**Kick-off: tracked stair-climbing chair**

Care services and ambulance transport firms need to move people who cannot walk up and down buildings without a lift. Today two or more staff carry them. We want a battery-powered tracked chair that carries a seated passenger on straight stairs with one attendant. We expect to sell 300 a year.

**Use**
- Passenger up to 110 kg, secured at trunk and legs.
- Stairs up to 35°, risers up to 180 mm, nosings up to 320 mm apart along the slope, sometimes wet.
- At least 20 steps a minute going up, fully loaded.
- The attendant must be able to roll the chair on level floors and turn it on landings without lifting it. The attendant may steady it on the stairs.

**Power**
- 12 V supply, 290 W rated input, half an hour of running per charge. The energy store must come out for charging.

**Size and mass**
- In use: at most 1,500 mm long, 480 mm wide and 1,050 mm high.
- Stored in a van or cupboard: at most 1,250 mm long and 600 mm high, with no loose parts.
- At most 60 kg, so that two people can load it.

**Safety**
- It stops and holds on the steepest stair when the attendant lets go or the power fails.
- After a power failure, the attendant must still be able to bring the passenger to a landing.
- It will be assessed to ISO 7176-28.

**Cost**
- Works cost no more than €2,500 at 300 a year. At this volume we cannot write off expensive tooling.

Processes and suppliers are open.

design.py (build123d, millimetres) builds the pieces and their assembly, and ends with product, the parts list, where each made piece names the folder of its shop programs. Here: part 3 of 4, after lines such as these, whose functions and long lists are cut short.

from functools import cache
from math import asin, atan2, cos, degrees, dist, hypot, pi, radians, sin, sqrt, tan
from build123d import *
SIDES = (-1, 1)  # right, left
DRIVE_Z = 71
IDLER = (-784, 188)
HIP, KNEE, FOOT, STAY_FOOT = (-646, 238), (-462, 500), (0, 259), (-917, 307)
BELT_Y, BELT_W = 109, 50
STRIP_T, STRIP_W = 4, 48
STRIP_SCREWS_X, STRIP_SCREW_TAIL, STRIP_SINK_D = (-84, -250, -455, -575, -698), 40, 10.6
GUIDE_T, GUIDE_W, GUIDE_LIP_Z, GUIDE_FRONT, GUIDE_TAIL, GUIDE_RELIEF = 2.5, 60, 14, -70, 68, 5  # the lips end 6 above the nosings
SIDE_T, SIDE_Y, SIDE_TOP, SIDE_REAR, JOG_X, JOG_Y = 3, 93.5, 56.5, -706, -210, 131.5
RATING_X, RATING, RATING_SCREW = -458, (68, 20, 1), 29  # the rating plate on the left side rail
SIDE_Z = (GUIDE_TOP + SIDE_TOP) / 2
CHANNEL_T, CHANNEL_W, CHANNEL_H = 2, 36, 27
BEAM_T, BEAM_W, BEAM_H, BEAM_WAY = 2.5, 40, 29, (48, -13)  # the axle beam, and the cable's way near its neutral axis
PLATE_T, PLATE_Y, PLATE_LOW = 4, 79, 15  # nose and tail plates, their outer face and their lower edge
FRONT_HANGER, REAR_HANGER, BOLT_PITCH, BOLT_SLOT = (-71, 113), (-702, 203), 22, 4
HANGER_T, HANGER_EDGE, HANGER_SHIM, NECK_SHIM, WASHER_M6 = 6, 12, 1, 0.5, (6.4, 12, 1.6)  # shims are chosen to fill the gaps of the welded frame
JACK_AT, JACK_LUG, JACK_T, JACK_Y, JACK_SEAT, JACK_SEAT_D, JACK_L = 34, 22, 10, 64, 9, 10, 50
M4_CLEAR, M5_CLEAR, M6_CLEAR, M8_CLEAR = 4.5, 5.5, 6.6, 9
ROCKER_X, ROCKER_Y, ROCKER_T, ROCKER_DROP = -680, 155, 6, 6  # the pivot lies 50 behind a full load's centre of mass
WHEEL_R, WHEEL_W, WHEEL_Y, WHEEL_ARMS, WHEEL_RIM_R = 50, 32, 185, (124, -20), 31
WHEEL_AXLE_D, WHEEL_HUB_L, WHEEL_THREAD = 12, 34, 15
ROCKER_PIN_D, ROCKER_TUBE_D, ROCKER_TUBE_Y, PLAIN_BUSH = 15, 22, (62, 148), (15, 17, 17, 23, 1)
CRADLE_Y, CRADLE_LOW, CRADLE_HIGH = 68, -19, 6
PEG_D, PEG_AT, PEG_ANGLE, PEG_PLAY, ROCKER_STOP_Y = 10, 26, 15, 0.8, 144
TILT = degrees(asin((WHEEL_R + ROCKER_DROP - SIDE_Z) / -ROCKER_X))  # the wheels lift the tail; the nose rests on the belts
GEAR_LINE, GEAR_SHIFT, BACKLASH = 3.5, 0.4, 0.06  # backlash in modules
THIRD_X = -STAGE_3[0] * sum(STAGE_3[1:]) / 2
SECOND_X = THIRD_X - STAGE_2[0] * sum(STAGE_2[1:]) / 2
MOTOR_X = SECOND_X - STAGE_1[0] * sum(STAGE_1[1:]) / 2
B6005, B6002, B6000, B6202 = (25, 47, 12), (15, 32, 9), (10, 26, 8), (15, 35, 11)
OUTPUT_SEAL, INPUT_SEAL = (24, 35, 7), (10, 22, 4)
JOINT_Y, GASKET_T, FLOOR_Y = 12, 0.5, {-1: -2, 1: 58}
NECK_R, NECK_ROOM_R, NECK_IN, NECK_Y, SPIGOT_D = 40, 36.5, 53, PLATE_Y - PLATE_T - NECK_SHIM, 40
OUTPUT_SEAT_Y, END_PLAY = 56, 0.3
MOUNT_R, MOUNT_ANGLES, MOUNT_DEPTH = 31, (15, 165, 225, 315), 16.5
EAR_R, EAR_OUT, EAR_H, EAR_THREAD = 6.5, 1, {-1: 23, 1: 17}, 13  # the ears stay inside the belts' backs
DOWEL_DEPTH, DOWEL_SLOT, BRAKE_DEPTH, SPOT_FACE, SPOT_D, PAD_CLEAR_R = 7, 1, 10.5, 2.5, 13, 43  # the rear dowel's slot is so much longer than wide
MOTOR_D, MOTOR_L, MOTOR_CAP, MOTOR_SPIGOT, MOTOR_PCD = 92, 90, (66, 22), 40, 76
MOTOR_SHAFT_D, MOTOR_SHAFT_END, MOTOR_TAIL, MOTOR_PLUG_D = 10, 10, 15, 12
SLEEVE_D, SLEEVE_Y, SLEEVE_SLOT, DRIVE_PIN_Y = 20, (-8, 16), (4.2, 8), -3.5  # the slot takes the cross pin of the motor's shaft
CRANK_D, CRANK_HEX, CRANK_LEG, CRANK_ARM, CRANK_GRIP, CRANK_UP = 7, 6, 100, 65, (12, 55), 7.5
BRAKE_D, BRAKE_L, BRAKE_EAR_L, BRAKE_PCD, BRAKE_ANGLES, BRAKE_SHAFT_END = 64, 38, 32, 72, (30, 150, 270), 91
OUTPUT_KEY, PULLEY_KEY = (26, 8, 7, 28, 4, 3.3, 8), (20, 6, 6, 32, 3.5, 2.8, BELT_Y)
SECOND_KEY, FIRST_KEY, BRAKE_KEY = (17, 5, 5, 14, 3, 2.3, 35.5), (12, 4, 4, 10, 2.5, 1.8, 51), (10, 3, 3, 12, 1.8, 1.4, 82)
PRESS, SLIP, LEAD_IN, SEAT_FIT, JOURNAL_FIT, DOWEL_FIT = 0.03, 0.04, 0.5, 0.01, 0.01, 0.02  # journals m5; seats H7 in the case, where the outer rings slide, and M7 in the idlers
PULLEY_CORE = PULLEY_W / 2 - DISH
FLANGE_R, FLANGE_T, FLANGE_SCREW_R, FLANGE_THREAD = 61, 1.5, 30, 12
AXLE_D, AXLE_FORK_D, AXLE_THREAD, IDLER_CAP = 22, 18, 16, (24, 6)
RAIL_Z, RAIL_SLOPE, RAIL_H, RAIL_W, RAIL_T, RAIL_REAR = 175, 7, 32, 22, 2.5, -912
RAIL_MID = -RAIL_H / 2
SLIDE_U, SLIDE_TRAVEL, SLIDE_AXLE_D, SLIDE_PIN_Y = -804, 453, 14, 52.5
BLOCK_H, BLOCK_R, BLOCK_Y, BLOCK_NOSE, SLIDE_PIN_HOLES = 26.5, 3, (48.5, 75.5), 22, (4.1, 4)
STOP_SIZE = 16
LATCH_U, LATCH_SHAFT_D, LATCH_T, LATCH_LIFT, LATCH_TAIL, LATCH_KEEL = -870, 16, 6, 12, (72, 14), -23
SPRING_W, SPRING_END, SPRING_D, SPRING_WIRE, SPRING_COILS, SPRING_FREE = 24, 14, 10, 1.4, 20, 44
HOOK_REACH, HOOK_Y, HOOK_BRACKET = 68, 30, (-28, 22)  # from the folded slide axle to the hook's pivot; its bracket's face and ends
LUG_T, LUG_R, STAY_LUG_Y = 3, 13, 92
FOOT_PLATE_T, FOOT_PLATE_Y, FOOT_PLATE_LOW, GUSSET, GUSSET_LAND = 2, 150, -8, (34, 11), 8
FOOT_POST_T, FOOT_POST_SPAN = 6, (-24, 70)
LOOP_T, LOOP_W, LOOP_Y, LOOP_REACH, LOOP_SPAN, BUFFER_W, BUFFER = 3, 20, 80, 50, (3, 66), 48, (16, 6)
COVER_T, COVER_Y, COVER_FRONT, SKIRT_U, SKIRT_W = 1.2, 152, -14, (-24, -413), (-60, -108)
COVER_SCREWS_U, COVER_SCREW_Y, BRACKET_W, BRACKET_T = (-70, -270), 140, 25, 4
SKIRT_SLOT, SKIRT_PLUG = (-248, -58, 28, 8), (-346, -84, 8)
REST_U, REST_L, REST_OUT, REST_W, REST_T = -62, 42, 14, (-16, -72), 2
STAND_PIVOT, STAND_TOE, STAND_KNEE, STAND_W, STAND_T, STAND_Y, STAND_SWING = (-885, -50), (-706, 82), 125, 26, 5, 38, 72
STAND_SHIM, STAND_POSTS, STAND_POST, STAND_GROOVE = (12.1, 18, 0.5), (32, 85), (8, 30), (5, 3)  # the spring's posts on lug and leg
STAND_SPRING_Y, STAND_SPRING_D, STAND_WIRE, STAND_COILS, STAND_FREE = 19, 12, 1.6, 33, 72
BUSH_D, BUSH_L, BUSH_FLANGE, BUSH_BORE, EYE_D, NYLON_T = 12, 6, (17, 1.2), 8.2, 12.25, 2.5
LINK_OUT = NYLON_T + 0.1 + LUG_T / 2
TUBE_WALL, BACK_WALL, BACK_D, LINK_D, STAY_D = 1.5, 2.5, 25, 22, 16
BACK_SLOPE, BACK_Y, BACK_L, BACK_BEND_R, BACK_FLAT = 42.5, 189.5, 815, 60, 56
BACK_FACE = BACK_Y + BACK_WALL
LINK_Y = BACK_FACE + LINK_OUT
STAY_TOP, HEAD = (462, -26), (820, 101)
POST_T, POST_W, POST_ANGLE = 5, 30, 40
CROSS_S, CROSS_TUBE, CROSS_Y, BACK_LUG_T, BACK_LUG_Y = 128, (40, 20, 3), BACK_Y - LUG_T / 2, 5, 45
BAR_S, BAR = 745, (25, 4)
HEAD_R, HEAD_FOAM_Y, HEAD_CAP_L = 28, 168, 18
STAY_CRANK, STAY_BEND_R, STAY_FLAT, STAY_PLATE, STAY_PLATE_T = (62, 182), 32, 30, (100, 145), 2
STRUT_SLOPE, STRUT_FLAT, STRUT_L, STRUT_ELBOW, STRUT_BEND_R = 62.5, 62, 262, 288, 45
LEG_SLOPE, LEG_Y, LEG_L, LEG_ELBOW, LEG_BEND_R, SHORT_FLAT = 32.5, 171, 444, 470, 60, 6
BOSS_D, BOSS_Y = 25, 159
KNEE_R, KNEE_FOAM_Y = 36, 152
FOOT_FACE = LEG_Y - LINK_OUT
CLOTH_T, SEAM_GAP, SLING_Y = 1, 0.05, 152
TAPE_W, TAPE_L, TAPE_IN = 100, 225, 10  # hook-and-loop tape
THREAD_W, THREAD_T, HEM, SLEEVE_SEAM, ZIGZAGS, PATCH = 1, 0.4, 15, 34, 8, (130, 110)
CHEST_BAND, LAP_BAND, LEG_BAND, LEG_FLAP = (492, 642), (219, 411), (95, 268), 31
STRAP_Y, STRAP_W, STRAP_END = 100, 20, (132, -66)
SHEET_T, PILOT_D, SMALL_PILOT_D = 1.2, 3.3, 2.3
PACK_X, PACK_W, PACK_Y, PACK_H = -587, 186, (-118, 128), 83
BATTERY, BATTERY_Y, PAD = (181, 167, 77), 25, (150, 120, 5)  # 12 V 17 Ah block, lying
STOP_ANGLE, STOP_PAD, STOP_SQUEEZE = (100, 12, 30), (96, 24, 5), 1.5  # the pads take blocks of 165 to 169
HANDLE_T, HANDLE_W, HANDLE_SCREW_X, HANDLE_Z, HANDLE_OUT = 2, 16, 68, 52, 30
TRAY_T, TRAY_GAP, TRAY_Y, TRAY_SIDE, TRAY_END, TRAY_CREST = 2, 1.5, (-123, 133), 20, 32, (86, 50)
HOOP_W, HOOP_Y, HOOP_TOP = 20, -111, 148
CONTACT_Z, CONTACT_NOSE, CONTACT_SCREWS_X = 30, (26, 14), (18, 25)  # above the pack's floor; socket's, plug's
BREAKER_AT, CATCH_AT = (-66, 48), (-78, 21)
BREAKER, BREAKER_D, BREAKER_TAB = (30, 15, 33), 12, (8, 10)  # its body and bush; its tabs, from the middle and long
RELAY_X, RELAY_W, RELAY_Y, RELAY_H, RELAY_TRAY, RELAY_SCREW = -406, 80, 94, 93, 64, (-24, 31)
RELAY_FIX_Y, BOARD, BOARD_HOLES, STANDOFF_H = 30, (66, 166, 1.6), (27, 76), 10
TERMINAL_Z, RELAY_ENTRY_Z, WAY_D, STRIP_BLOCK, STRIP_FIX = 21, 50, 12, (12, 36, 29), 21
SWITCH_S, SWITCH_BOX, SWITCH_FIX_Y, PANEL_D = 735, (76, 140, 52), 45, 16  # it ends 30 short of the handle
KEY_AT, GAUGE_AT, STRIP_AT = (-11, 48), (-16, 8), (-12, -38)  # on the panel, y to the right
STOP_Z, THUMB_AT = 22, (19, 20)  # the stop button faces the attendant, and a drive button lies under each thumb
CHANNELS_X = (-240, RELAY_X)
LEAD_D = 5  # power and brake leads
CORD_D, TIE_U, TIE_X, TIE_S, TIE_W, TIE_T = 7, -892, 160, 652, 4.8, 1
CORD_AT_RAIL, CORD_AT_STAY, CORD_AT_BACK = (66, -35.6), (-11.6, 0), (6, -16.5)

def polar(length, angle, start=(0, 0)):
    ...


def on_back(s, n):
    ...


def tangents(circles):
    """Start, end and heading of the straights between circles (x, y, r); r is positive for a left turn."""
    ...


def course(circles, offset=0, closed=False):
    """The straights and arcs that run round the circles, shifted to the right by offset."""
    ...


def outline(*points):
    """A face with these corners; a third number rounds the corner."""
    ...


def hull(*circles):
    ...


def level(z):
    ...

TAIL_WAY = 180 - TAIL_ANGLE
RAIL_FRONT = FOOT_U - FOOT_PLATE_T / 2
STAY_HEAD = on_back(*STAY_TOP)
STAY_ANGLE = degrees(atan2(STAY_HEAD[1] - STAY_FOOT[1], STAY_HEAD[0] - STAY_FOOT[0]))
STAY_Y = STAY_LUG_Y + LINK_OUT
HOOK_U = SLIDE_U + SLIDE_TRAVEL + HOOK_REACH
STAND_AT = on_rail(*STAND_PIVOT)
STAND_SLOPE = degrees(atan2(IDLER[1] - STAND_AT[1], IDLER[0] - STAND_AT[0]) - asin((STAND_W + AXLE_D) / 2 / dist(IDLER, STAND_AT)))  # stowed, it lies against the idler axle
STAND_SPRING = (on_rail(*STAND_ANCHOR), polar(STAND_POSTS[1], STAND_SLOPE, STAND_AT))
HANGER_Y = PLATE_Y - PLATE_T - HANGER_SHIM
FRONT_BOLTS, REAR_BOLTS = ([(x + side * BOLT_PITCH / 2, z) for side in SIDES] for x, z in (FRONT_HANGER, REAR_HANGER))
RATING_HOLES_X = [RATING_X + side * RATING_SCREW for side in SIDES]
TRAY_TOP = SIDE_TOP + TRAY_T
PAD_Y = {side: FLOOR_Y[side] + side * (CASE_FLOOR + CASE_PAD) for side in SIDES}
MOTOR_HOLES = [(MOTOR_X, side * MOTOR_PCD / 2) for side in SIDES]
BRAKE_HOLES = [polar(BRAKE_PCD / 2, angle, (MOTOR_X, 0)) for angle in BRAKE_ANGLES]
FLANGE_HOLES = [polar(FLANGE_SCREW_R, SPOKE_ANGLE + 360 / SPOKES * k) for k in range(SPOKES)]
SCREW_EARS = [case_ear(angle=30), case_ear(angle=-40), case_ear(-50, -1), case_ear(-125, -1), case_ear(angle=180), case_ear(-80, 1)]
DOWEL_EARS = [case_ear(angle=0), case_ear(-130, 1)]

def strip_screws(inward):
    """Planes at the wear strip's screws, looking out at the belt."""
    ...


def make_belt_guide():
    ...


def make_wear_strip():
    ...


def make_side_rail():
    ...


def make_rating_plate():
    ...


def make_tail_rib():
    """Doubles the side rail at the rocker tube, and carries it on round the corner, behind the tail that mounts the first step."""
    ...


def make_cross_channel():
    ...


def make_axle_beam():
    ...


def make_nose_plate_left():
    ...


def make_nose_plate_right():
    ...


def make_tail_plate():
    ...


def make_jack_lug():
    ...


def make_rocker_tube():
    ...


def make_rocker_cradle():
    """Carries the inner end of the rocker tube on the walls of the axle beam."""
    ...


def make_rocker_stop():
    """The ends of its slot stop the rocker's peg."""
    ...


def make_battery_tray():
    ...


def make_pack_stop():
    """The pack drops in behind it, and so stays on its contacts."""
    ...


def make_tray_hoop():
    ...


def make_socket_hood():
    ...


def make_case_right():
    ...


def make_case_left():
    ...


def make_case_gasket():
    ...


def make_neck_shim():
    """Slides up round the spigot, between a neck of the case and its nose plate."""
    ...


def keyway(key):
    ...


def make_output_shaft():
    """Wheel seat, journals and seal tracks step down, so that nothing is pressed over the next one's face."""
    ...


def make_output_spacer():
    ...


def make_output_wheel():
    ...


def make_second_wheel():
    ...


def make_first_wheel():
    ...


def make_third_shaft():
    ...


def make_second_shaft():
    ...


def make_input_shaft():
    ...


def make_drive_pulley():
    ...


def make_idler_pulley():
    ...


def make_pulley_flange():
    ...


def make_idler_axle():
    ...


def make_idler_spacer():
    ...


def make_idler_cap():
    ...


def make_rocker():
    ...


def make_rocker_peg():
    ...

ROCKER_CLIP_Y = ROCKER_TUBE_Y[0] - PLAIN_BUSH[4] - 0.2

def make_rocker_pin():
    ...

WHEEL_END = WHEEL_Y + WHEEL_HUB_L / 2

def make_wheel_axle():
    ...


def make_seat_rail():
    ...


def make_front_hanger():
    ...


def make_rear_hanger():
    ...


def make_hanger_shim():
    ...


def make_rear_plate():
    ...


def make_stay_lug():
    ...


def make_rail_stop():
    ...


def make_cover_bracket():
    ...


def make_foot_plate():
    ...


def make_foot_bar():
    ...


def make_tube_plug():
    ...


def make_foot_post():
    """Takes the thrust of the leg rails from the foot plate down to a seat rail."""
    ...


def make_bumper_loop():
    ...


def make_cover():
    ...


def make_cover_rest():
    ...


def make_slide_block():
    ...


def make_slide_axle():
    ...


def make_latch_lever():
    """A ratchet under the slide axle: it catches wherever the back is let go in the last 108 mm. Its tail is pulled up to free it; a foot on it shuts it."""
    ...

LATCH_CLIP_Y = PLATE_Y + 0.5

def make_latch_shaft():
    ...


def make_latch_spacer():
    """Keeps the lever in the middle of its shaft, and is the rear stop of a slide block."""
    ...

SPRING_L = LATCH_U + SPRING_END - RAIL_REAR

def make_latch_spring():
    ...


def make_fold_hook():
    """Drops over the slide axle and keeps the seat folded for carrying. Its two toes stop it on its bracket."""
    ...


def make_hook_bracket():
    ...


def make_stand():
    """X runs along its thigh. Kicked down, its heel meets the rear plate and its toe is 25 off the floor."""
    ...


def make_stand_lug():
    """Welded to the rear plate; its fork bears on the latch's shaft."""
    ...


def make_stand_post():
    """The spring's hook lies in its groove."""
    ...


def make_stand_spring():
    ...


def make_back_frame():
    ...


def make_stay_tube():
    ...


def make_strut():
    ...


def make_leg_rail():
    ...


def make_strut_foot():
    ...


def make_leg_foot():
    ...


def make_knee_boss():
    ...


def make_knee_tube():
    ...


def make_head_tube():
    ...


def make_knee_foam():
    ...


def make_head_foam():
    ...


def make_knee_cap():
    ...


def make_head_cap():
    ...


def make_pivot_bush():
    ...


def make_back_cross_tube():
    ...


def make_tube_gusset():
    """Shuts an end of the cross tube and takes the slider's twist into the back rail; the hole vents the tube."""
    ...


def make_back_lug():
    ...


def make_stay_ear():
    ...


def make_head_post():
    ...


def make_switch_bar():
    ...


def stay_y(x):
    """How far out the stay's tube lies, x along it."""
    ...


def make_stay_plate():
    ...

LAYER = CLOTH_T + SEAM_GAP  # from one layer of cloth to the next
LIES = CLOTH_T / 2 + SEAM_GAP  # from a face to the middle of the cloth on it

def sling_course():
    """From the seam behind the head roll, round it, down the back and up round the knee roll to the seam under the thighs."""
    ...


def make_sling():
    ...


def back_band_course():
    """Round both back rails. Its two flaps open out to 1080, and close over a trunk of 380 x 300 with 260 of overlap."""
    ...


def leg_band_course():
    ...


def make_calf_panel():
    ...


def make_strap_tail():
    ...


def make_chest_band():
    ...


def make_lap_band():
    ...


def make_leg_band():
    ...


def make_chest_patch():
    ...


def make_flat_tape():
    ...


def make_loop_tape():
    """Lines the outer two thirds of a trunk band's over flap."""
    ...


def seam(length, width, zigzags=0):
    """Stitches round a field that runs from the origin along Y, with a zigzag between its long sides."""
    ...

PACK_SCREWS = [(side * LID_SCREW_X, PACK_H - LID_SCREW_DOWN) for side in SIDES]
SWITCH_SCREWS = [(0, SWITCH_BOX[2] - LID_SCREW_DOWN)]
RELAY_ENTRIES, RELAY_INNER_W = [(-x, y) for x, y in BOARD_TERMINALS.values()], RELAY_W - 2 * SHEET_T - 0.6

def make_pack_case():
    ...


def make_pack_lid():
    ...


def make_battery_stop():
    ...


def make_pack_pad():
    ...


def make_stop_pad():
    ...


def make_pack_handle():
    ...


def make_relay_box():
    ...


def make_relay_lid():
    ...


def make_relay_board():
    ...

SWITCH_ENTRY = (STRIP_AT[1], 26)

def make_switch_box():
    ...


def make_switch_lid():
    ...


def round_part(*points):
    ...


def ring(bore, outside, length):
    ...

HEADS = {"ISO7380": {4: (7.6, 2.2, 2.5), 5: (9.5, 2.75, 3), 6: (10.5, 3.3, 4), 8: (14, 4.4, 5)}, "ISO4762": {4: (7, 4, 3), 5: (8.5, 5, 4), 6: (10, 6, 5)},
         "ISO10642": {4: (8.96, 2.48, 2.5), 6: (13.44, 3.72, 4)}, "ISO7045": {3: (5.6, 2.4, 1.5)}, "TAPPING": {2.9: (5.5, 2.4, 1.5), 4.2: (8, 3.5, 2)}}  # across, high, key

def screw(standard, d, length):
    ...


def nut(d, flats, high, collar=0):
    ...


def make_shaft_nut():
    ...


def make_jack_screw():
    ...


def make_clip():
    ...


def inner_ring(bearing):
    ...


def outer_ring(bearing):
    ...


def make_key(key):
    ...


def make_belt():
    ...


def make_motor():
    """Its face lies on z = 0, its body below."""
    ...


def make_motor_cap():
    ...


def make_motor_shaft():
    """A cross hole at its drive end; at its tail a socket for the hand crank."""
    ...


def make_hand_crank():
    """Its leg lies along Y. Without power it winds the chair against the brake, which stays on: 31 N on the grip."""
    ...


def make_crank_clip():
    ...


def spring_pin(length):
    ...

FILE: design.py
BRAKE_HUB = (BRAKE_KEY[6] - 8 - PAD_Y[1], BRAKE_KEY[6] + 8 - PAD_Y[1])


@cache
def make_brake():
    with BuildPart() as brake:
        with BuildSketch(Plane.XZ):
            add(outline((0, 0), (BRAKE_D / 2, 0), (BRAKE_D / 2, BRAKE_L, 3), (22, BRAKE_L), (21, BRAKE_L + 7, 2), (0, BRAKE_L + 7)))
        revolve(axis=Axis.Z)
        with BuildSketch(level(BRAKE_L + 7)):
            SlotOverall(36, 4)
            Circle(6)
        extrude(amount=4)
        for angle in BRAKE_ANGLES:
            with BuildSketch():
                with Locations(polar(BRAKE_PCD / 2 - 4, angle)):
                    SlotCenterToCenter(8, 10, rotation=angle)
                with Locations(polar(BRAKE_PCD / 2, angle)):
                    Circle(M4_CLEAR / 2, mode=Mode.SUBTRACT)
            extrude(amount=BRAKE_EAR_L)
        with BuildSketch(Plane.XZ):
            low, high = BRAKE_HUB
            add(outline((0, 0), (9, 0), (9, low - 0.2), (25.2, low - 0.2), (25.2, high + 0.2), (9, high + 0.2), (9, high + 5), (0, high + 5)))
        revolve(axis=Axis.Z, mode=Mode.SUBTRACT)
    return brake.part


@cache
def make_brake_disc():
    with BuildPart() as disc:
        with BuildSketch(level(BRAKE_HUB[0])):
            Circle(25)
            Circle(BRAKE_KEY[0] / 2 + 0.02, mode=Mode.SUBTRACT)
            add(keyway(BRAKE_KEY), mode=Mode.SUBTRACT)
        extrude(amount=BRAKE_HUB[1] - BRAKE_HUB[0])
    return disc.part


def make_tyre():
    half = WHEEL_W / 2
    return round_part((WHEEL_RIM_R, -half), (WHEEL_R, 1 - half, 9), (WHEEL_R, half - 1, 9), (WHEEL_RIM_R, half))


def make_wheel_centre():
    half = [(WHEEL_RIM_R, 15), (WHEEL_RIM_R - 2.5, 15), (WHEEL_RIM_R - 4, 5), (21, 5), (19, 15.5, 2), (8.6, 16)]
    return round_part(*half, *((r, -z, *rest) for r, z, *rest in half[::-1]))


def make_plain_bush():
    bore, outside, length, flange, t = PLAIN_BUSH
    return round_part((bore / 2, t - length), (outside / 2 + PRESS, t - length), (outside / 2 + PRESS, 0), (flange / 2, 0), (flange / 2, t), (bore / 2, t))


def make_bushing(cable):
    r, grip = WAY_D / 2, cable / 2 + 0.05
    return round_part((grip, -5), (r - 0.6, -5), (r + 0.35, -SHEET_T - 0.4), (r + 0.35, -SHEET_T), (r, -SHEET_T), (r, 0), (7.5, 0), (7.5, 2, 1), (grip, 2))


def make_grommet():
    r, t = WAY_D / 2, BEAM_T
    return round_part((4, -t - 2), (r + 1, -t - 2, 1), (r + 1, -t), (r, -t), (r, 0), (r + 2, 0), (r + 2, 2, 1), (4, 2))


def blanking_plug(d):
    r = d / 2
    return round_part((r - 1.2, 0), (r - 1.2, -5), (r - 0.5, -5), (r + 0.3, -COVER_T - 0.4), (r + 0.3, -COVER_T), (r, -COVER_T), (r, 0), (r + 2.5, 0), (r + 1.5, 3, 2), (0, 3), (0, 0))


BATTERY_POSTS = [(side * 72, -BATTERY[1] / 2, 22) for side in SIDES]


@cache
def make_battery():
    with BuildPart() as battery:
        Box(*BATTERY, align=(Align.CENTER, Align.CENTER, Align.MIN))
        fillet(battery.edges().filter_by(Axis.Y), 3)
        with Locations(*BATTERY_POSTS):
            Box(12, 8, 12)
    return battery.part


@cache
def contact_block(wall, screw_x, deep):
    """Its flange lies on z = 0 behind the wall; its nose reaches through to the other block."""
    with BuildPart() as block:
        with BuildSketch():
            RectangleRounded(2 * screw_x + 8, 22, 2)
            with GridLocations(2 * screw_x, 0, 2, 1):
                Circle(SMALL_PILOT_D / 2, mode=Mode.SUBTRACT)
        extrude(amount=-deep)
        with BuildSketch():
            RectangleRounded(*CONTACT_NOSE, 1)
        extrude(amount=wall + (PACK_Y[0] - TRAY_Y[0]) / 2)
    return block.part


DEVICE_DEPTH = 24


def panel_device(*front):
    """A 16 mm panel device: its bezel stands on z = 0, its threaded barrel and contacts lie below."""
    r = PANEL_D / 2
    return round_part((0, -DEVICE_DEPTH), (r - 1, -DEVICE_DEPTH), (r - 1, -12), (r, -12), (r, 0), (r + 2, 0), (r + 2, 3, 1), *front)


@cache
def make_breaker():
    """Its body lies below z = 0, behind the wall; its bush and reset button reach through."""
    r, (apart, long) = BREAKER_D / 2, BREAKER_TAB
    with BuildPart() as breaker:
        Box(*BREAKER, align=(Align.CENTER, Align.CENTER, Align.MAX))
        add(round_part((0, 0), (r, 0), (r, 8), (3.5, 8), (3.5, 13, 1), (0, 13)))
        with Locations((0, 0, -BREAKER[2])), GridLocations(2 * apart, 0, 2, 1):
            Box(1.5, 9, long, align=(Align.CENTER, Align.CENTER, Align.MAX))
    return breaker.part


@cache
def key_plate(width, low, high, t):
    with BuildPart() as plate:
        with BuildSketch(Plane.XZ):
            with Locations((0, (low + high) / 2)):
                RectangleRounded(width, high - low, 3)
        extrude(amount=t / 2, both=True)
    return plate.part


@cache
def cable_tie(cord, *circles):
    """Drawn tight round these circles and the cable; its head lies on the cable."""
    bundle = [*circles, (*cord, CORD_D / 2)]
    away = degrees(atan2(cord[1], cord[0])) if len(circles) == 1 else -90
    with BuildPart() as tie:
        with BuildSketch(Plane.YZ):
            add(Face(Wire(course(bundle, TIE_T, closed=True))))
            with Locations(polar(CORD_D / 2 + 2.5, away, cord)):
                Rectangle(4.5, 6, rotation=away)
            add(hull(*bundle), mode=Mode.SUBTRACT)
        extrude(amount=TIE_W / 2, both=True)
    return tie.part


def make_rail_tie():
    r, tip = 2 * RAIL_T, PLATE_Y - RAIL_W
    return cable_tie(CORD_AT_RAIL, (PLATE_Y - r, r - RAIL_H, r), (PLATE_Y - r, -r, r), (tip + 0.2, -0.2, 0.3), (tip + 0.2, 0.2 - RAIL_H, 0.3))


@cache
def make_terminal_strip():
    with BuildPart() as strip:
        Box(*STRIP_BLOCK, align=(Align.CENTER, Align.CENTER, Align.MIN))
        with GridLocations(0, STRIP_FIX, 1, 2):
            Hole(SMALL_PILOT_D / 2, 12)
    return strip.part


# Frames of the links
CHASSIS = Pos(0, 0, DRIVE_Z) * Rot(0, TILT, 0) * Pos(0, 0, -DRIVE_Z)


def frame_at(point, rise):
    """On the chassis at (x, z), with X rising at that angle."""
    return CHASSIS * Pos(point[0], 0, point[1]) * Rot(0, -rise, 0)


def axial(frame, x, y, z, side=1):
    """Z across the chair, toward that side."""
    return frame * Pos(x, y, z) * Rot(-90 * side, 0, 0)


def outward(frame, point, y, side):
    """At (x, z), y out on that side, with Z pointing out."""
    return axial(frame, point[0], side * y, point[1], side)


def inward(frame, point, y, side):
    return axial(frame, point[0], side * y, point[1], -side)


def flipped(side):
    """A piece drawn for the left side, turned over for the right."""
    return Rot(90 - 90 * side, 0, 0)


def on_flap(frame, span, run, along, out):
    """On a straight of a band: Y runs along it, and out is to its left."""
    start, _, heading = run
    return frame * Pos(sum(span) / 2, *start) * Rot(heading, 0, 0) * Pos(0, along, out)


def on_sling(run, end, along):
    """At the right hem, on the passenger's side of a straight of the sling, so far along from its start (0) or end (1)."""
    return frame_at(run[end], run[2]) * Pos(along, HEM - SLING_Y, ON_CLOTH)


RAIL = frame_at((0, RAIL_Z), -RAIL_SLOPE)
BACK = frame_at(HIP, -BACK_SLOPE) * Rot(0, 0, 180)  # its Y points to the right
STAY = frame_at(STAY_FOOT, STAY_ANGLE)
STRUT = frame_at(KNEE, STRUT_SLOPE - 180)
LEGS = frame_at(KNEE, -LEG_SLOPE)
GEARS = axial(frame_at((0, DRIVE_Z), -GEAR_LINE), 0, 0, 0)
TAIL = frame_at(IDLER, TAIL_WAY - 180)  # X down the tail
ROCKER = frame_at((ROCKER_X, SIDE_Z), TILT)
PACK = CHASSIS * Pos(PACK_X, 0, TRAY_TOP)
RELAY = CHASSIS * Pos(RELAY_X, 0, SIDE_TOP)
SWITCHES = BACK * Pos(SWITCH_S, 0, -BAR[1] / 2 - SWITCH_BOX[2])
LATCH = RAIL * Pos(LATCH_U, 0, RAIL_MID)
HOOK = RAIL * Pos(HOOK_U, 0, RAIL_MID)
STAND = frame_at(STAND_AT, STAND_SLOPE)
STAND_COIL = frame_at(STAND_SPRING[0], degrees(atan2(*(b - a for a, b in zip(STAND_SPRING[0][::-1], STAND_SPRING[1][::-1]))))) * Pos(STAND_POST[0] / 2, STAND_SPRING_Y, 0) * Rot(0, 90, 0)
STAY_TIE = STAY * Pos(TIE_X, stay_y(TIE_X), 0) * Rot(0, 0, degrees(atan2(LINK_Y - STAY_Y, STAY_CRANK[1] - STAY_CRANK[0])))
BACK_TIE = BACK * Pos(TIE_S, -BACK_Y, 0)
HEAD_AT = on_back(*HEAD)
ON_CLOTH, SEAM_L = LIES + THREAD_T / 2, 2 * (SLING_Y - HEM)
SLING_RUNS, BACK_RUNS, LEG_RUNS = (tangents(circles) for circles in (sling_course(), back_band_course(), leg_band_course()))
HOOK_TAPES = [*(on_flap(BACK, span, BACK_RUNS[0], TAPE_IN, LAYER) for span in (CHEST_BAND, LAP_BAND)), on_flap(LEGS, LEG_BAND, LEG_RUNS[0], TAPE_IN, -LAYER)]
WHEELS = [((x, -ROCKER_DROP), side) for side in SIDES for x in WHEEL_ARMS]
PIVOTS = {"hip": (HIP, BACK_FACE), "stay head": (STAY_HEAD, BACK_FACE), "stay foot": (STAY_FOOT, STAY_LUG_Y), "foot": (FOOT, FOOT_FACE), "knee": (KNEE, BACK_FACE)}
PIVOT_FACES = [outward(CHASSIS, at, y, side) for at, y in PIVOTS.values() for side in SIDES]
HOOK_FACE, STAND_FACE, BUSH_END = axial(HOOK, 0, HOOK_Y, 0), inward(STAND, (0, 0), STAND_Y, 1), Pos(0, 0, BUSH_L + BUSH_FLANGE[1])
behind = lambda face, t: face * flipped(-1) * Pos(0, 0, t)
PIVOT_SCREWS = [face * BUSH_END for face in PIVOT_FACES[:8]] + [behind(HOOK_FACE, LUG_T), STAND_FACE * BUSH_END]
PIVOT_NUTS = [behind(face, 2 * BACK_WALL if k < 2 else LUG_T) for k, face in enumerate(PIVOT_FACES[:6])] + [HOOK_FACE * BUSH_END, behind(STAND_FACE, STAND_T)]
PULLEYS = [shaft * Pos(0, 0, side * BELT_Y) for shaft in (GEARS, axial(CHASSIS, IDLER[0], 0, IDLER[1])) for side in SIDES]
FLANGES = [pulley * flipped(face) * Pos(0, 0, PULLEY_CORE) for pulley in PULLEYS for face in SIDES]
SEAT_RINGS = lambda x, bearing, y: [GEARS * Pos(x, 0, y[-1] - bearing[2]), GEARS * Pos(x, 0, y[1])]
OUTPUT_BEARINGS = SEAT_RINGS(0, B6005, {side: side * OUTPUT_SEAT_Y for side in SIDES})
THIRD_BEARINGS = SEAT_RINGS(THIRD_X, B6002, FLOOR_Y)
SMALL_BEARINGS = SEAT_RINGS(SECOND_X, B6000, FLOOR_Y) + [GEARS * Pos(MOTOR_X, 0, FLOOR_Y[1])]
IDLER_BEARINGS = [outward(CHASSIS, IDLER, y, side) for side in SIDES for y in (BELT_Y - PULLEY_CORE, BELT_Y + PULLEY_CORE - B6202[2])]
MOTOR = GEARS * Pos(MOTOR_X, 0, PAD_Y[-1])
BRAKE = GEARS * Pos(MOTOR_X, 0, PAD_Y[1])
PANEL = lambda at: SWITCHES * Pos(*at, 0) * Rot(180, 0, 0)
KEY, GAUGE, STOP = PANEL(KEY_AT), PANEL(GAUGE_AT), SWITCHES * Pos(SWITCH_BOX[0] / 2, 0, STOP_Z) * Rot(0, 90, 0)
THUMBS = [outward(SWITCHES, THUMB_AT, SWITCH_BOX[1] / 2, -side) for side in SIDES]  # up on the right, down on the left
ENTRIES = [RELAY * Rot(0, 0, 180 * (x < 0)) * Pos(RELAY_INNER_W / 2, y if x > 0 else -y, RELAY_ENTRY_Z) * Rot(0, 90, 0) for x, y in RELAY_ENTRIES]
ENTRIES.append(SWITCHES * Pos(-SWITCH_BOX[0] / 2, *SWITCH_ENTRY) * Rot(0, -90, 0))
BREAKER_FACE = axial(PACK, BREAKER_AT[0], PACK_Y[0] + SHEET_T, BREAKER_AT[1], -1)
BATTERY_STOPS = [PACK * Pos(0, BATTERY_Y + side * (BATTERY[1] / 2 + STOP_PAD[2] - STOP_SQUEEZE), SHEET_T) * Rot(0, 0, 90 - 90 * side) for side in SIDES]
SOCKET = axial(PACK, 0, TRAY_Y[0] - TRAY_T, CONTACT_Z)
PLUG = axial(PACK, 0, PACK_Y[0] + SHEET_T, CONTACT_Z, -1)

if __name__ == "__main__":
    assembly = Compound(children=[
        *[CHASSIS * Pos(0, side * BELT_Y, 0) * make_belt_guide() for side in SIDES],  # Belt guide
        *[CHASSIS * Pos(0, 0, SIDE_Z) * flipped(side) * make_side_rail() for side in SIDES],  # Side rail
        axial(CHASSIS, RATING_X, SIDE_Y + SIDE_T / 2, SIDE_Z) * make_rating_plate(),  # Rating plate-1

        *[axial(CHASSIS, x, SIDE_Y + SIDE_T / 2 + RATING[2], SIDE_Z) * screw("ISO7045", 3, 5) for x in RATING_HOLES_X],  # Rating screw
        *[CHASSIS * Pos(0, side * (SIDE_Y + SIDE_T), 0) * make_tail_rib() for side in SIDES],  # Tail rib
        *[CHASSIS * Pos(x, 0, SIDE_TOP) * make_cross_channel() for x in CHANNELS_X],  # Cross channel
        CHASSIS * Pos(ROCKER_X, 0, SIDE_TOP) * make_axle_beam(),  # Axle beam-1
        CHASSIS * make_nose_plate_right(),  # Nose plate right-1
        CHASSIS * make_nose_plate_left(),  # Nose plate left-1
        *[CHASSIS * Pos(0, side * (PLATE_Y - PLATE_T / 2), 0) * make_tail_plate() for side in SIDES],  # Tail plate
        *[TAIL * Pos(JACK_AT, side * JACK_Y, 0) * Rot(0, 90, 0) * make_jack_lug() for side in SIDES],  # Jack lug
        *[outward(CHASSIS, (ROCKER_X, SIDE_Z), 0, side) * make_rocker_tube() for side in SIDES],  # Rocker tube
        *[CHASSIS * Pos(ROCKER_X, side * CRADLE_Y, SIDE_Z) * make_rocker_cradle() for side in SIDES],  # Rocker cradle
        *[CHASSIS * Pos(ROCKER_X, side * ROCKER_STOP_Y, SIDE_Z) * make_rocker_stop() for side in SIDES],  # Rocker stop
        PACK * make_battery_tray(),  # Battery tray-1
        PACK * Pos(0, TRAY_Y[1], TRAY_T) * make_pack_stop(),  # Pack stop-1
        PACK * Pos(0, HOOP_Y, 0) * make_tray_hoop(),  # Tray hoop-1
        PACK * Pos(0, TRAY_Y[0] - TRAY_T, CONTACT_Z) * make_socket_hood(),  # Socket hood-1
        *[CHASSIS * Pos(0, side * BELT_Y, 0) * make_wear_strip() for side in SIDES],  # Wear strip
        *[CHASSIS * Pos(0, side * BELT_Y, 0) * plane.location * screw("ISO10642", 4, 12) for side in SIDES for plane in strip_screws((STRIP_SINK_D - HEADS["ISO10642"][4][0]) / 2)],  # Strip screw
        *[CHASSIS * Pos(0, side * BELT_Y, 0) * plane.location * flipped(-1) * nut(4, 7, 3.2, 1.8) for side in SIDES for plane in strip_screws(STRIP_T + GUIDE_T)],  # Strip nut
        *[CHASSIS * Pos(0, side * BELT_Y, 0) * make_belt() for side in SIDES],  # Belt

        GEARS * make_case_right(),  # Case right-1
        GEARS * make_case_left(),  # Case left-1
        GEARS * Pos(0, 0, JOINT_Y) * make_case_gasket(),  # Case gasket-1
        *[GEARS * Pos(*at, JOINT_Y - EAR_H[-1] + SPOT_FACE) * flipped(-1) * screw("ISO4762", 6, 30) for at in SCREW_EARS],  # Case screw
        *[GEARS * Pos(*at, JOINT_Y - 6) * round_part((0, 0), (2, 0), (2.5, 0.5), (2.5, 11.5), (2, 12), (0, 12)) for at in DOWEL_EARS],  # Case dowel
        *[CHASSIS * Pos(0, side * (NECK_Y + NECK_SHIM / 2), DRIVE_Z) * make_neck_shim() for side in SIDES],  # Neck shim
        *[outward(CHASSIS, polar(MOUNT_R, angle, (0, DRIVE_Z)), PLATE_Y, side) * screw("ISO7380", 8, 16) for side in SIDES for angle in MOUNT_ANGLES],  # Mount screw
        GEARS * make_output_shaft(),  # Output shaft-1
        GEARS * make_output_wheel(),  # Output wheel-1
        GEARS * make_output_spacer(),  # Output spacer-1
        GEARS * Pos(0, 0, OUTPUT_KEY[6]) * make_key(OUTPUT_KEY),  # Output key-1
        GEARS * Pos(THIRD_X, 0, 0) * make_third_shaft(),  # Third shaft-1
        GEARS * Pos(THIRD_X, 0, 0) * make_second_wheel(),  # Second wheel-1
        GEARS * Pos(THIRD_X, 0, SECOND_KEY[6]) * make_key(SECOND_KEY),  # Second key-1
        GEARS * Pos(SECOND_X, 0, 0) * make_second_shaft(),  # Second shaft-1
        GEARS * Pos(SECOND_X, 0, 0) * make_first_wheel(),  # First wheel-1
        GEARS * Pos(SECOND_X, 0, FIRST_KEY[6]) * make_key(FIRST_KEY),  # First key-1
        GEARS * Pos(MOTOR_X, 0, 0) * make_input_shaft(),  # Input shaft-1
        GEARS * Pos(MOTOR_X - 9, 0, DRIVE_PIN_Y) * Rot(0, 90, 0) * spring_pin(18),  # Drive pin-1
        GEARS * Pos(MOTOR_X, 0, BRAKE_KEY[6]) * make_key(BRAKE_KEY),  # Brake key-1
        *[place * inner_ring(B6005) for place in OUTPUT_BEARINGS],  # Output inner ring
        *[place * outer_ring(B6005) for place in OUTPUT_BEARINGS],  # Output outer ring
        *[place * inner_ring(B6002) for place in THIRD_BEARINGS],  # Third inner ring
        *[place * outer_ring(B6002) for place in THIRD_BEARINGS],  # Third outer ring
        *[place * inner_ring(B6000) for place in SMALL_BEARINGS],  # Small inner ring
        *[place * outer_ring(B6000) for place in SMALL_BEARINGS],  # Small outer ring
        *[GEARS * flipped(side) * Pos(0, 0, PLATE_Y - 1 - OUTPUT_SEAL[2]) * ring(*OUTPUT_SEAL) for side in SIDES],  # Output seal
        BRAKE * Pos(0, 0, -0.3 - INPUT_SEAL[2]) * ring(INPUT_SEAL[0] - SLIP, *INPUT_SEAL[1:]),  # Input seal-1
        MOTOR * make_motor(),  # Motor-1
        MOTOR * Pos(0, 0, -MOTOR_L) * make_motor_cap(),  # Motor cap-1
        MOTOR * Pos(0, 0, -MOTOR_L - MOTOR_CAP[1]) * flipped(-1) * blanking_plug(MOTOR_PLUG_D),  # Motor plug-1
        MOTOR * make_motor_shaft(),  # Motor shaft-1
        *[GEARS * Pos(*at, PAD_Y[-1] - MOTOR_L) * flipped(-1) * screw("ISO4762", 5, 100) for at in MOTOR_HOLES],  # Motor screw
        BRAKE * make_brake(),  # Brake-1
        BRAKE * make_brake_disc(),  # Brake disc-1
        *[GEARS * Pos(*at, PAD_Y[1] + BRAKE_EAR_L) * screw("ISO4762", 4, 40) for at in BRAKE_HOLES],  # Brake screw
        *[CHASSIS * Pos(CHANNELS_X[0], side * RELAY_FIX_Y, SIDE_TOP) * make_crank_clip() for side in SIDES],  # Crank clip
        CHASSIS * Pos(CHANNELS_X[0], 0, SIDE_TOP + CRANK_UP) * make_hand_crank(),  # Hand crank-1

        *[place * make_drive_pulley() for place in PULLEYS[:2]],  # Drive pulley
        *[place * make_key(PULLEY_KEY) for place in PULLEYS[:2]],  # Pulley key
        *[GEARS * flipped(side) * Pos(0, 0, BELT_Y + PULLEY_CORE) * ring(17, 30, 3) for side in SIDES],  # Pulley washer
        *[GEARS * flipped(side) * Pos(0, 0, BELT_Y + PULLEY_CORE + 3) * make_shaft_nut() for side in SIDES],  # Pulley nut
        *[place * make_idler_pulley() for place in PULLEYS[2:]],  # Idler pulley
        *[place * make_pulley_flange() for place in FLANGES],  # Pulley flange
        *[place * Pos(*at, FLANGE_T) * screw("ISO7380", 5, 10) for place in FLANGES for at in FLANGE_HOLES],  # Flange screw
        axial(TAIL, 0, 0, 0) * make_idler_axle(),  # Idler axle-1
        *[place * inner_ring(B6202) for place in IDLER_BEARINGS],  # Idler inner ring
        *[place * outer_ring(B6202) for place in IDLER_BEARINGS],  # Idler outer ring
        *[place * make_idler_spacer() for place in PULLEYS[2:]],  # Idler spacer
        *[outward(CHASSIS, IDLER, BELT_Y + PULLEY_CORE, side) * make_idler_cap() for side in SIDES],  # Idler cap
        *[outward(CHASSIS, IDLER, BELT_Y + PULLEY_CORE + IDLER_CAP[1], side) * screw("ISO10642", 6, 16) for side in SIDES],  # Idler screw
        *[TAIL * Pos(JACK_SEAT + JACK_L, side * JACK_Y, 0) * Rot(0, 90, 0) * make_jack_screw() for side in SIDES],  # Jack screw
        *[TAIL * Pos(JACK_AT + JACK_T / 2, side * JACK_Y, 0) * Rot(0, 90, 0) * nut(8, 13, 6.8) for side in SIDES],  # Jack nut

        *[ROCKER * Pos(0, side * ROCKER_Y, 0) * make_rocker() for side in SIDES],  # Rocker
        *[outward(ROCKER, (0, 0), 0, side) * make_rocker_pin() for side in SIDES],  # Rocker pin
        *[outward(ROCKER, polar(PEG_AT, PEG_ANGLE), 0, side) * make_rocker_peg() for side in SIDES],  # Rocker peg
        *[place(ROCKER, (0, 0), y, side) * make_plain_bush() for side in SIDES for place, y in zip((inward, outward), ROCKER_TUBE_Y)],  # Rocker bush
        *[inward(ROCKER, (0, 0), ROCKER_CLIP_Y, side) * Rot(0, 0, -90 * -side) * make_clip() for side in SIDES],  # Rocker clip
        *[outward(ROCKER, at, 0, side) * make_wheel_axle() for at, side in WHEELS],  # Wheel axle
        *[outward(ROCKER, at, WHEEL_Y, side) * make_tyre() for at, side in WHEELS],  # Tyre
        *[outward(ROCKER, at, WHEEL_Y, side) * make_wheel_centre() for at, side in WHEELS],  # Wheel centre
        *[outward(ROCKER, at, WHEEL_END - WHEEL_HUB_L, side) * ring(WHEEL_AXLE_D, 17, WHEEL_HUB_L) for at, side in WHEELS],  # Wheel sleeve
        *[outward(ROCKER, at, WHEEL_END, side) * ring(8.4, 24, 2) for at, side in WHEELS],  # Wheel washer
        *[outward(ROCKER, at, WHEEL_END + 2, side) * screw("ISO7380", 8, 12) for at, side in WHEELS],  # Wheel screw

        *[RAIL * Pos(0, 0, RAIL_MID) * flipped(side) * make_seat_rail() for side in SIDES],  # Seat rail
        *[CHASSIS * Pos(0, side * (HANGER_Y - HANGER_T / 2), 0) * make_front_hanger() for side in SIDES],  # Front hanger
        *[CHASSIS * Pos(0, side * (HANGER_Y - HANGER_T / 2), 0) * make_rear_hanger() for side in SIDES],  # Rear hanger
        *[CHASSIS * Pos(x, side * (HANGER_Y + HANGER_SHIM / 2), z) * make_hanger_shim() for side in SIDES for x, z in (FRONT_HANGER, REAR_HANGER)],  # Hanger shim
        *[outward(CHASSIS, at, PLATE_Y, side) * ring(*WASHER_M6) for side in SIDES for at in FRONT_BOLTS + REAR_BOLTS],  # Hanger washer
        *[outward(CHASSIS, at, PLATE_Y + WASHER_M6[2], side) * screw("ISO7380", 6, 12) for side in SIDES for at in FRONT_BOLTS + REAR_BOLTS],  # Hanger screw
        RAIL * Pos(RAIL_REAR, 0, 0) * make_rear_plate(),  # Rear plate-1
        *[RAIL * Pos(0, side * (STAY_LUG_Y - LUG_T / 2), 0) * make_stay_lug() for side in SIDES],  # Stay lug
        *[RAIL * Pos(SLIDE_U + BLOCK_NOSE + SLIDE_TRAVEL + STOP_SIZE / 2, side * (PLATE_Y - RAIL_T - HANGER_T / 2), RAIL_MID) * make_rail_stop() for side in SIDES],  # Rail stop
        *[RAIL * Pos(u, 0, 0) * Rot(0, 0, 90 - 90 * side) * make_cover_bracket() for side in SIDES for u in COVER_SCREWS_U],  # Cover bracket
        RAIL * Pos(RAIL_FRONT, 0, 0) * make_foot_plate(),  # Foot plate-1
        outward(CHASSIS, FOOT, 0, 1) * make_foot_bar(),  # Foot bar-1
        *[outward(CHASSIS, at, y, side) * make_tube_plug() for at, y in ((FOOT, FOOT_FACE), (KNEE, BOSS_Y), (HEAD_AT, BACK_Y - POST_T / 2)) for side in SIDES],  # Tube plug
        *[RAIL * Pos(RAIL_FRONT + FOOT_PLATE_T + FOOT_POST_T / 2, side * LOOP_Y, 0) * make_foot_post() for side in SIDES],  # Foot post
        *[RAIL * Pos(0, side * LOOP_Y, 0) * make_bumper_loop() for side in SIDES],  # Bumper loop
        *[RAIL * Pos(LOOP_REACH, side * LOOP_Y, BUFFER_W) * Rot(0, 90, 0) * round_part((0, -8), (2, -8), (2, 0), (BUFFER[0] / 2, 0), (BUFFER[0] / 2 - 1, BUFFER[1], 2), (0, BUFFER[1])) for side in SIDES],  # Buffer
        *[RAIL * Pos(LOOP_REACH - LOOP_T, side * LOOP_Y, BUFFER_W) * Rot(0, -90, 0) * nut(4, 7, 3.2, 1.8) for side in SIDES],  # Buffer nut
        RAIL * make_cover(),  # Cover-1
        RAIL * Pos(REST_U, COVER_Y, 0) * make_cover_rest(),  # Cover rest-1
        outward(RAIL, SKIRT_PLUG, COVER_Y, 1) * blanking_plug(SKIRT_PLUG[2]),  # Cover plug-1
        *[RAIL * Pos(u, side * COVER_SCREW_Y, COVER_T) * screw("ISO7380", 4, 6) for side in SIDES for u in COVER_SCREWS_U],  # Cover screw

        *[RAIL * Pos(SLIDE_U, 0, RAIL_MID) * flipped(side) * make_slide_block() for side in SIDES],  # Slide block
        axial(RAIL, SLIDE_U, 0, RAIL_MID) * make_slide_axle(),  # Slide axle-1
        *[RAIL * Pos(SLIDE_U, side * SLIDE_PIN_Y, RAIL_MID - 12) * spring_pin(24) for side in SIDES],  # Slide pin
        LATCH * make_latch_lever(),  # Latch lever-1
        axial(LATCH, 0, 0, 0) * make_latch_shaft(),  # Latch shaft-1
        *[outward(LATCH, (0, 0), 0, side) * make_latch_spacer() for side in SIDES],  # Latch spacer
        *[outward(LATCH, (0, 0), LATCH_CLIP_Y, side) * Rot(0, 0, 90 * side) * make_clip() for side in SIDES],  # Latch clip
        LATCH * Pos(SPRING_END - SPRING_L, 0, SPRING_W) * Rot(0, 90, 0) * make_latch_spring(),  # Latch spring-1
        HOOK * make_hook_bracket(),  # Hook bracket-1
        HOOK * Pos(0, HOOK_Y + LINK_OUT, 0) * make_fold_hook(),  # Fold hook-1
        RAIL * Pos(0, STAND_Y + STAND_T / 2, 0) * make_stand_lug(),  # Stand lug-1
        STAND * Pos(0, STAND_Y - STAND_SHIM[2] - 0.1 - STAND_T / 2, 0) * make_stand(),  # Stand-1
        inward(STAND, (0, 0), STAND_Y, 1) * ring(*STAND_SHIM),  # Stand washer-1
        *[outward(CHASSIS, at, STAND_SPRING_Y, 1) * make_stand_post() for at in STAND_SPRING],  # Stand post
        STAND_COIL * make_stand_spring(),  # Stand spring-1

        BACK * make_back_frame(),  # Back frame-1
        BACK * Pos(CROSS_S, 0, -BACK_D / 2 - CROSS_TUBE[1] / 2) * make_back_cross_tube(),  # Back cross tube-1
        *[BACK * Pos(CROSS_S, -side * BACK_Y, -BACK_D / 2 - CROSS_TUBE[1] / 2) * make_tube_gusset() for side in SIDES],  # Tube gusset
        *[BACK * Pos(0, -side * BACK_LUG_Y, 0) * make_back_lug() for side in SIDES],  # Back lug
        *[BACK * Pos(STAY_TOP[0], -side * (BACK_FACE - LUG_T / 2), 0) * make_stay_ear() for side in SIDES],  # Stay ear
        *[BACK * Pos(0, -side * BACK_Y, 0) * make_head_post() for side in SIDES],  # Head post
        BACK * Pos(BAR_S, 0, 0) * make_switch_bar(),  # Switch bar-1
        outward(CHASSIS, HEAD_AT, 0, 1) * make_head_tube(),  # Head tube-1
        outward(CHASSIS, HEAD_AT, 0, 1) * make_head_foam(),  # Head foam-1
        *[outward(CHASSIS, HEAD_AT, HEAD_FOAM_Y, side) * make_head_cap() for side in SIDES],  # Head cap
        *[outward(CHASSIS, HEAD_AT, BACK_Y + POST_T / 2, side) * screw("ISO7380", 8, 20) for side in SIDES],  # Head screw
        *[STAY * flipped(side) * make_stay_tube() for side in SIDES],  # Stay tube
        STAY * Pos(0, 0, -STAY_D / 2 - STAY_PLATE_T) * make_stay_plate(),  # Stay plate-1
        *[STRUT * Pos(0, side * LINK_Y, 0) * make_strut() for side in SIDES],  # Strut
        *[STRUT * Pos(0, side * LINK_Y, 0) * make_strut_foot() for side in SIDES],  # Strut foot
        *[LEGS * Pos(0, side * LEG_Y, 0) * make_leg_rail() for side in SIDES],  # Leg rail
        *[LEGS * Pos(0, side * LEG_Y, 0) * make_leg_foot() for side in SIDES],  # Leg foot
        *[outward(CHASSIS, KNEE, 0, side) * make_knee_boss() for side in SIDES],  # Knee boss
        outward(CHASSIS, KNEE, 0, 1) * make_knee_tube(),  # Knee tube-1
        outward(CHASSIS, KNEE, 0, 1) * make_knee_foam(),  # Knee foam-1
        *[outward(CHASSIS, KNEE, KNEE_FOAM_Y, side) * make_knee_cap() for side in SIDES],  # Knee cap
        *[face * make_pivot_bush() for face in (*PIVOT_FACES, HOOK_FACE, STAND_FACE)],  # Pivot bush
        *[face * ring(13, 24, NYLON_T) for face in (*PIVOT_FACES, HOOK_FACE)],  # Pivot washer
        *[place * screw("ISO7380", 8, 25) for place in PIVOT_SCREWS],  # Pivot screw
        *[face * BUSH_END * screw("ISO7380", 8, 50) for face in PIVOT_FACES[8:]],  # Knee screw
        *[place * nut(8, 13, 6.8, 2.4) for place in PIVOT_NUTS],  # Pivot nut

        CHASSIS * make_sling(),  # Sling-1
        BACK * make_chest_band(),  # Chest band-1
        BACK * make_lap_band(),  # Lap band-1
        LEGS * make_leg_band(),  # Leg band-1
        LEGS * make_calf_panel(),  # Calf panel-1
        *[LEGS * Pos(0, side * STRAP_Y, 0) * make_strap_tail() for side in SIDES],  # Strap tail
        on_flap(BACK, CHEST_BAND, BACK_RUNS[2], 2 * BACK_Y - HEM - PATCH[1] / 2, LAYER) * make_chest_patch(),  # Chest patch-1
        *[place * make_flat_tape() for place in HOOK_TAPES],  # Hook tape
        *[BACK * Pos(sum(span) / 2, 0, 0) * make_loop_tape() for span in (CHEST_BAND, LAP_BAND)],  # Loop tape
        on_flap(LEGS, LEG_BAND, LEG_RUNS[2], 2 * LEG_Y - TAPE_L - TAPE_IN, LAYER) * make_flat_tape(),  # Leg loop tape-1
        on_sling(SLING_RUNS[3], 0, SLEEVE_SEAM / 2 + 2) * seam(SEAM_L, SLEEVE_SEAM, ZIGZAGS),  # Head seam-1
        on_sling(SLING_RUNS[5], 1, -SLEEVE_SEAM / 2 - 10) * seam(SEAM_L, SLEEVE_SEAM),  # Knee seam-1
        on_flap(BACK, CHEST_BAND, BACK_RUNS[2], HEM, ON_CLOTH) * seam(2 * BACK_Y - 3 * HEM - PATCH[1], CHEST_BAND[1] - CHEST_BAND[0] - 2 * HEM),  # Chest seam-1
        on_flap(BACK, LAP_BAND, BACK_RUNS[2], HEM, ON_CLOTH) * seam(2 * (BACK_Y - HEM), LAP_BAND[1] - LAP_BAND[0] - 2 * HEM),  # Lap seam-1
        on_flap(LEGS, LEG_BAND, LEG_RUNS[2], HEM, -ON_CLOTH) * seam(2 * (LEG_Y - HEM), LEG_BAND[1] - LEG_BAND[0] - 2 * HEM),  # Leg seam-1

        PACK * make_pack_case(),  # Pack case-1
        PACK * make_pack_lid(),  # Pack lid-1
        *[place * make_battery_stop() for place in BATTERY_STOPS],  # Battery stop
        *[place * Pos(0, 0, STOP_ANGLE[2] - STOP_PAD[1] / 2 - 1) * make_stop_pad() for place in BATTERY_STOPS],  # Stop pad
        PACK * Pos(0, BATTERY_Y, SHEET_T) * make_battery(),  # Battery-1
        PACK * Pos(0, BATTERY_Y, PACK_H - SHEET_T) * make_pack_pad(),  # Pack pad-1
        *[axial(PACK, x, y, z, side) * screw("TAPPING", 4.2, 9.5) for side, y in zip(SIDES, PACK_Y) for x, z in PACK_SCREWS],  # Pack screw
        PACK * Pos(0, PACK_Y[1], HANDLE_Z) * make_pack_handle(),  # Pack handle-1
        *[axial(PACK, side * HANDLE_SCREW_X, PACK_Y[1] + HANDLE_T, HANDLE_Z) * screw("ISO7380", 5, 10) for side in SIDES],  # Handle screw
        *[axial(PACK, side * HANDLE_SCREW_X, PACK_Y[1] - SHEET_T, HANDLE_Z, -1) * nut(5, 8, 4.7, 1.5) for side in SIDES],  # Handle nut
        BREAKER_FACE * make_breaker(),  # Breaker-1
        BREAKER_FACE * Pos(0, 0, SHEET_T) * nut(BREAKER_D, 16, 3),  # Breaker nut-1
        PLUG * contact_block(SHEET_T, CONTACT_SCREWS_X[1], 10),  # Pack plug-1
        SOCKET * contact_block(TRAY_T, CONTACT_SCREWS_X[0], 12),  # Pack socket-1
        *[place * Pos(side * x, 0, t) * screw("TAPPING", 2.9, 9.5) for place, x, t in zip((SOCKET, PLUG), CONTACT_SCREWS_X, (TRAY_T, SHEET_T)) for side in SIDES],  # Contact screw
        axial(PACK, CATCH_AT[0], TRAY_Y[1] + TRAY_T, CATCH_AT[1]) * round_part((0, -10), (2.1, -10), (2.5, -9.6), (2.5, 0), (7, 0), (7, 8, 1), (0, 8)),  # Pack catch-1
        axial(PACK, CATCH_AT[0], TRAY_Y[1], CATCH_AT[1], -1) * round_part((2.5, -0.9), (3.2, -0.9), (3.2, 0), (4.35, 0), (4.35, 2), (2.5, 2)),  # Catch nut-1

        RELAY * make_relay_box(),  # Relay box-1
        RELAY * make_relay_lid(),  # Relay lid-1
        RELAY * Pos(0, 0, STANDOFF_H) * make_relay_board(),  # Relay board-1
        *[RELAY * place * ring(3, 4.2, STANDOFF_H) for place in GridLocations(2 * BOARD_HOLES[0], 2 * BOARD_HOLES[1], 2, 2)],  # Standoff
        *[RELAY * place * Pos(0, 0, STANDOFF_H + BOARD[2]) * screw("ISO7045", 3, 6) for place in GridLocations(2 * BOARD_HOLES[0], 2 * BOARD_HOLES[1], 2, 2)],  # Board screw
        *[RELAY * Pos(0, side * RELAY_FIX_Y, SHEET_T) * screw("ISO7380", 4, 10) for side in SIDES],  # Relay box screw
        *[RELAY * Pos(0, side * RELAY_FIX_Y, -CHANNEL_T) * flipped(-1) * nut(4, 7, 3.2, 1.8) for side in SIDES],  # Relay box nut
        *[outward(RELAY, RELAY_SCREW, RELAY_Y, side) * screw("TAPPING", 4.2, 9.5) for side in SIDES],  # Relay lid screw
        *[place * make_bushing(LEAD_D) for place in ENTRIES[:6]],  # Lead bushing
        *[place * make_bushing(CORD_D) for place in ENTRIES[6:]],  # Cord bushing
        *[CHASSIS * Pos(ROCKER_X + side * BEAM_W / 2, BEAM_WAY[0], SIDE_TOP + BEAM_WAY[1]) * Rot(0, 90 * side, 0) * make_grommet() for side in SIDES],  # Grommet

        SWITCHES * make_switch_box(),  # Switch box-1
        SWITCHES * make_switch_lid(),  # Switch lid-1
        *[BACK * Pos(BAR_S, side * SWITCH_FIX_Y, -BAR[1] / 2 - SHEET_T) * Rot(180, 0, 0) * screw("ISO7380", 4, 6) for side in SIDES],  # Switch lid screw
        *[outward(SWITCHES, SWITCH_SCREWS[0], SWITCH_BOX[1] / 2, -side) * screw("TAPPING", 4.2, 9.5) for side in SIDES],  # Switch box screw
        KEY * panel_device((7, 3), (7, 5), (0, 5)),  # Key switch-1
        KEY * key_plate(18, 5, 25, 4),  # Key-1
        KEY * key_plate(19, 25, 66, 6),  # Key fob-1
        STOP * panel_device((6, 3), (6, 10), (15, 10), (15, 20, 7), (0, 21)),  # Stop button-1
        *[place * panel_device((7, 3), (7, 8, 2), (0, 8)) for place in THUMBS],  # Drive button
        GAUGE * panel_device((0, 3)),  # Charge gauge-1
        *[place * Pos(0, 0, -SHEET_T - 4) * nut(PANEL_D, 19, 4) for place in (KEY, GAUGE, STOP, *THUMBS)],  # Panel nut
        SWITCHES * Pos(*STRIP_AT, SHEET_T) * make_terminal_strip(),  # Terminal strip-1
        *[PANEL(STRIP_AT) * Pos(0, side * STRIP_FIX / 2, 0) * screw("TAPPING", 2.9, 9.5) for side in SIDES],  # Terminal screw
        RAIL * Pos(TIE_U, 0, 0) * make_rail_tie(),  # Rail tie-1
        STAY_TIE * cable_tie(CORD_AT_STAY, (0, 0, STAY_D / 2)),  # Stay tie-1
        BACK_TIE * cable_tie(CORD_AT_BACK, (0, 0, BACK_D / 2)),  # Back tie-1
    ])

    def each(piece, *numbers):
        return [f"{piece}-{n}" for n in numbers]

    def first(piece, count):
        return each(piece, *range(1, count + 1))

    def one(*pieces):
        return [f"{piece}-1" for piece in pieces]

    def two(*pieces):
        return [copy for piece in pieces for copy in first(piece, 2)]

    def spot(frame, x=0, y=0, z=0):
        return [round(v, 3) for v in (frame * Pos(x, y, z)).position]

    def shift(frame, x, y, z):
        return [round(v, 3) for v in (frame * Pos(x, y, z)).position - frame.position]

    def way(frame, x, y, z):
        return [round(v, 5) for v in ((frame * Pos(x, y, z)).position - frame.position).normalized()]

    def pin(point, y=0):
        return spot(CHASSIS, point[0], y, point[1])

    def made(material, finish, *pieces, **more):
        return {piece: {"folder": piece.lower().replace(" ", "_"), "material": material, "finish": finish, **more} for piece in pieces}

    def bought(name, *pieces, **more):
        return {piece: {"bought": name, **more} for piece in pieces}

    def thread(male, d, pitch, start, end):
        return {"male": male, "d": d, "pitch": pitch, "from": list(start), "to": list(end)}

    def put(copies, direction=None, travel=60, **more):
        return {"put": copies if isinstance(copies, list) else [copies], **({"from": direction, "travel": travel} if direction else {}), **more}

    def group(name, *steps):
        return {"group": name, "steps": list(steps)}

    def sides(piece, travel=60, per=1, start=1, inside=False):
        """Right copies from the right, left ones from the left, or both from between."""
        return [put(each(piece, *range(start + k * per, start + (k + 1) * per)), [0, -side if inside else side, 0], travel) for k, side in enumerate(SIDES)]

    def pairs(a, b, join, count=2):
        """Like-numbered copies; a name that ends in a number is the same copy each time."""
        name = lambda piece, n: piece if piece[-1].isdigit() else f"{piece}-{n}"
        return [[name(a, n), name(b, n), join] for n in range(1, count + 1)]

    def bearing(piece, n, direction, travel=20):
        return put([f"{piece} inner ring-{n}", f"{piece} outer ring-{n}"], direction, travel)

    def pivot(k):
        """Bushes, screws and nuts of the k-th pair of seat pivots."""
        screws = sides("Pivot screw", 40, start=2 * k + 1) if k < 4 else sides("Knee screw", 70)
        return [*sides("Pivot bush", 20, start=2 * k + 1), *screws, *(sides("Pivot nut", 20, start=2 * k + 1, inside=True) if k < 3 else [])]

    def pivot_parts(k):
        n = (2 * k + 1, 2 * k + 2)
        return [*each("Pivot bush", *n), *each("Pivot washer", *n), *(each("Pivot screw", *n) if k < 4 else two("Knee screw")), *(each("Pivot nut", *n) if k < 3 else [])]

    def pulley_parts(n):
        """Flanges and their screws on the n-th pulley."""
        return each("Pulley flange", 2 * n - 1, 2 * n) + each("Flange screw", *range(8 * n - 7, 8 * n + 1))

    def flange_on(n, side):
        return [put(f"Pulley flange-{n}", [0, side, 0], 30), put(each("Flange screw", *range(4 * n - 3, 4 * n + 1)), [0, side, 0], 20)]

    GREEN, BLUE, GREY, ZINC = "#cfdc4a paint", "#5560cf plastic", "#6f7275 paint", "zinc steel"
    LEFT, RIGHT = [0, 1, 0], [0, -1, 0]
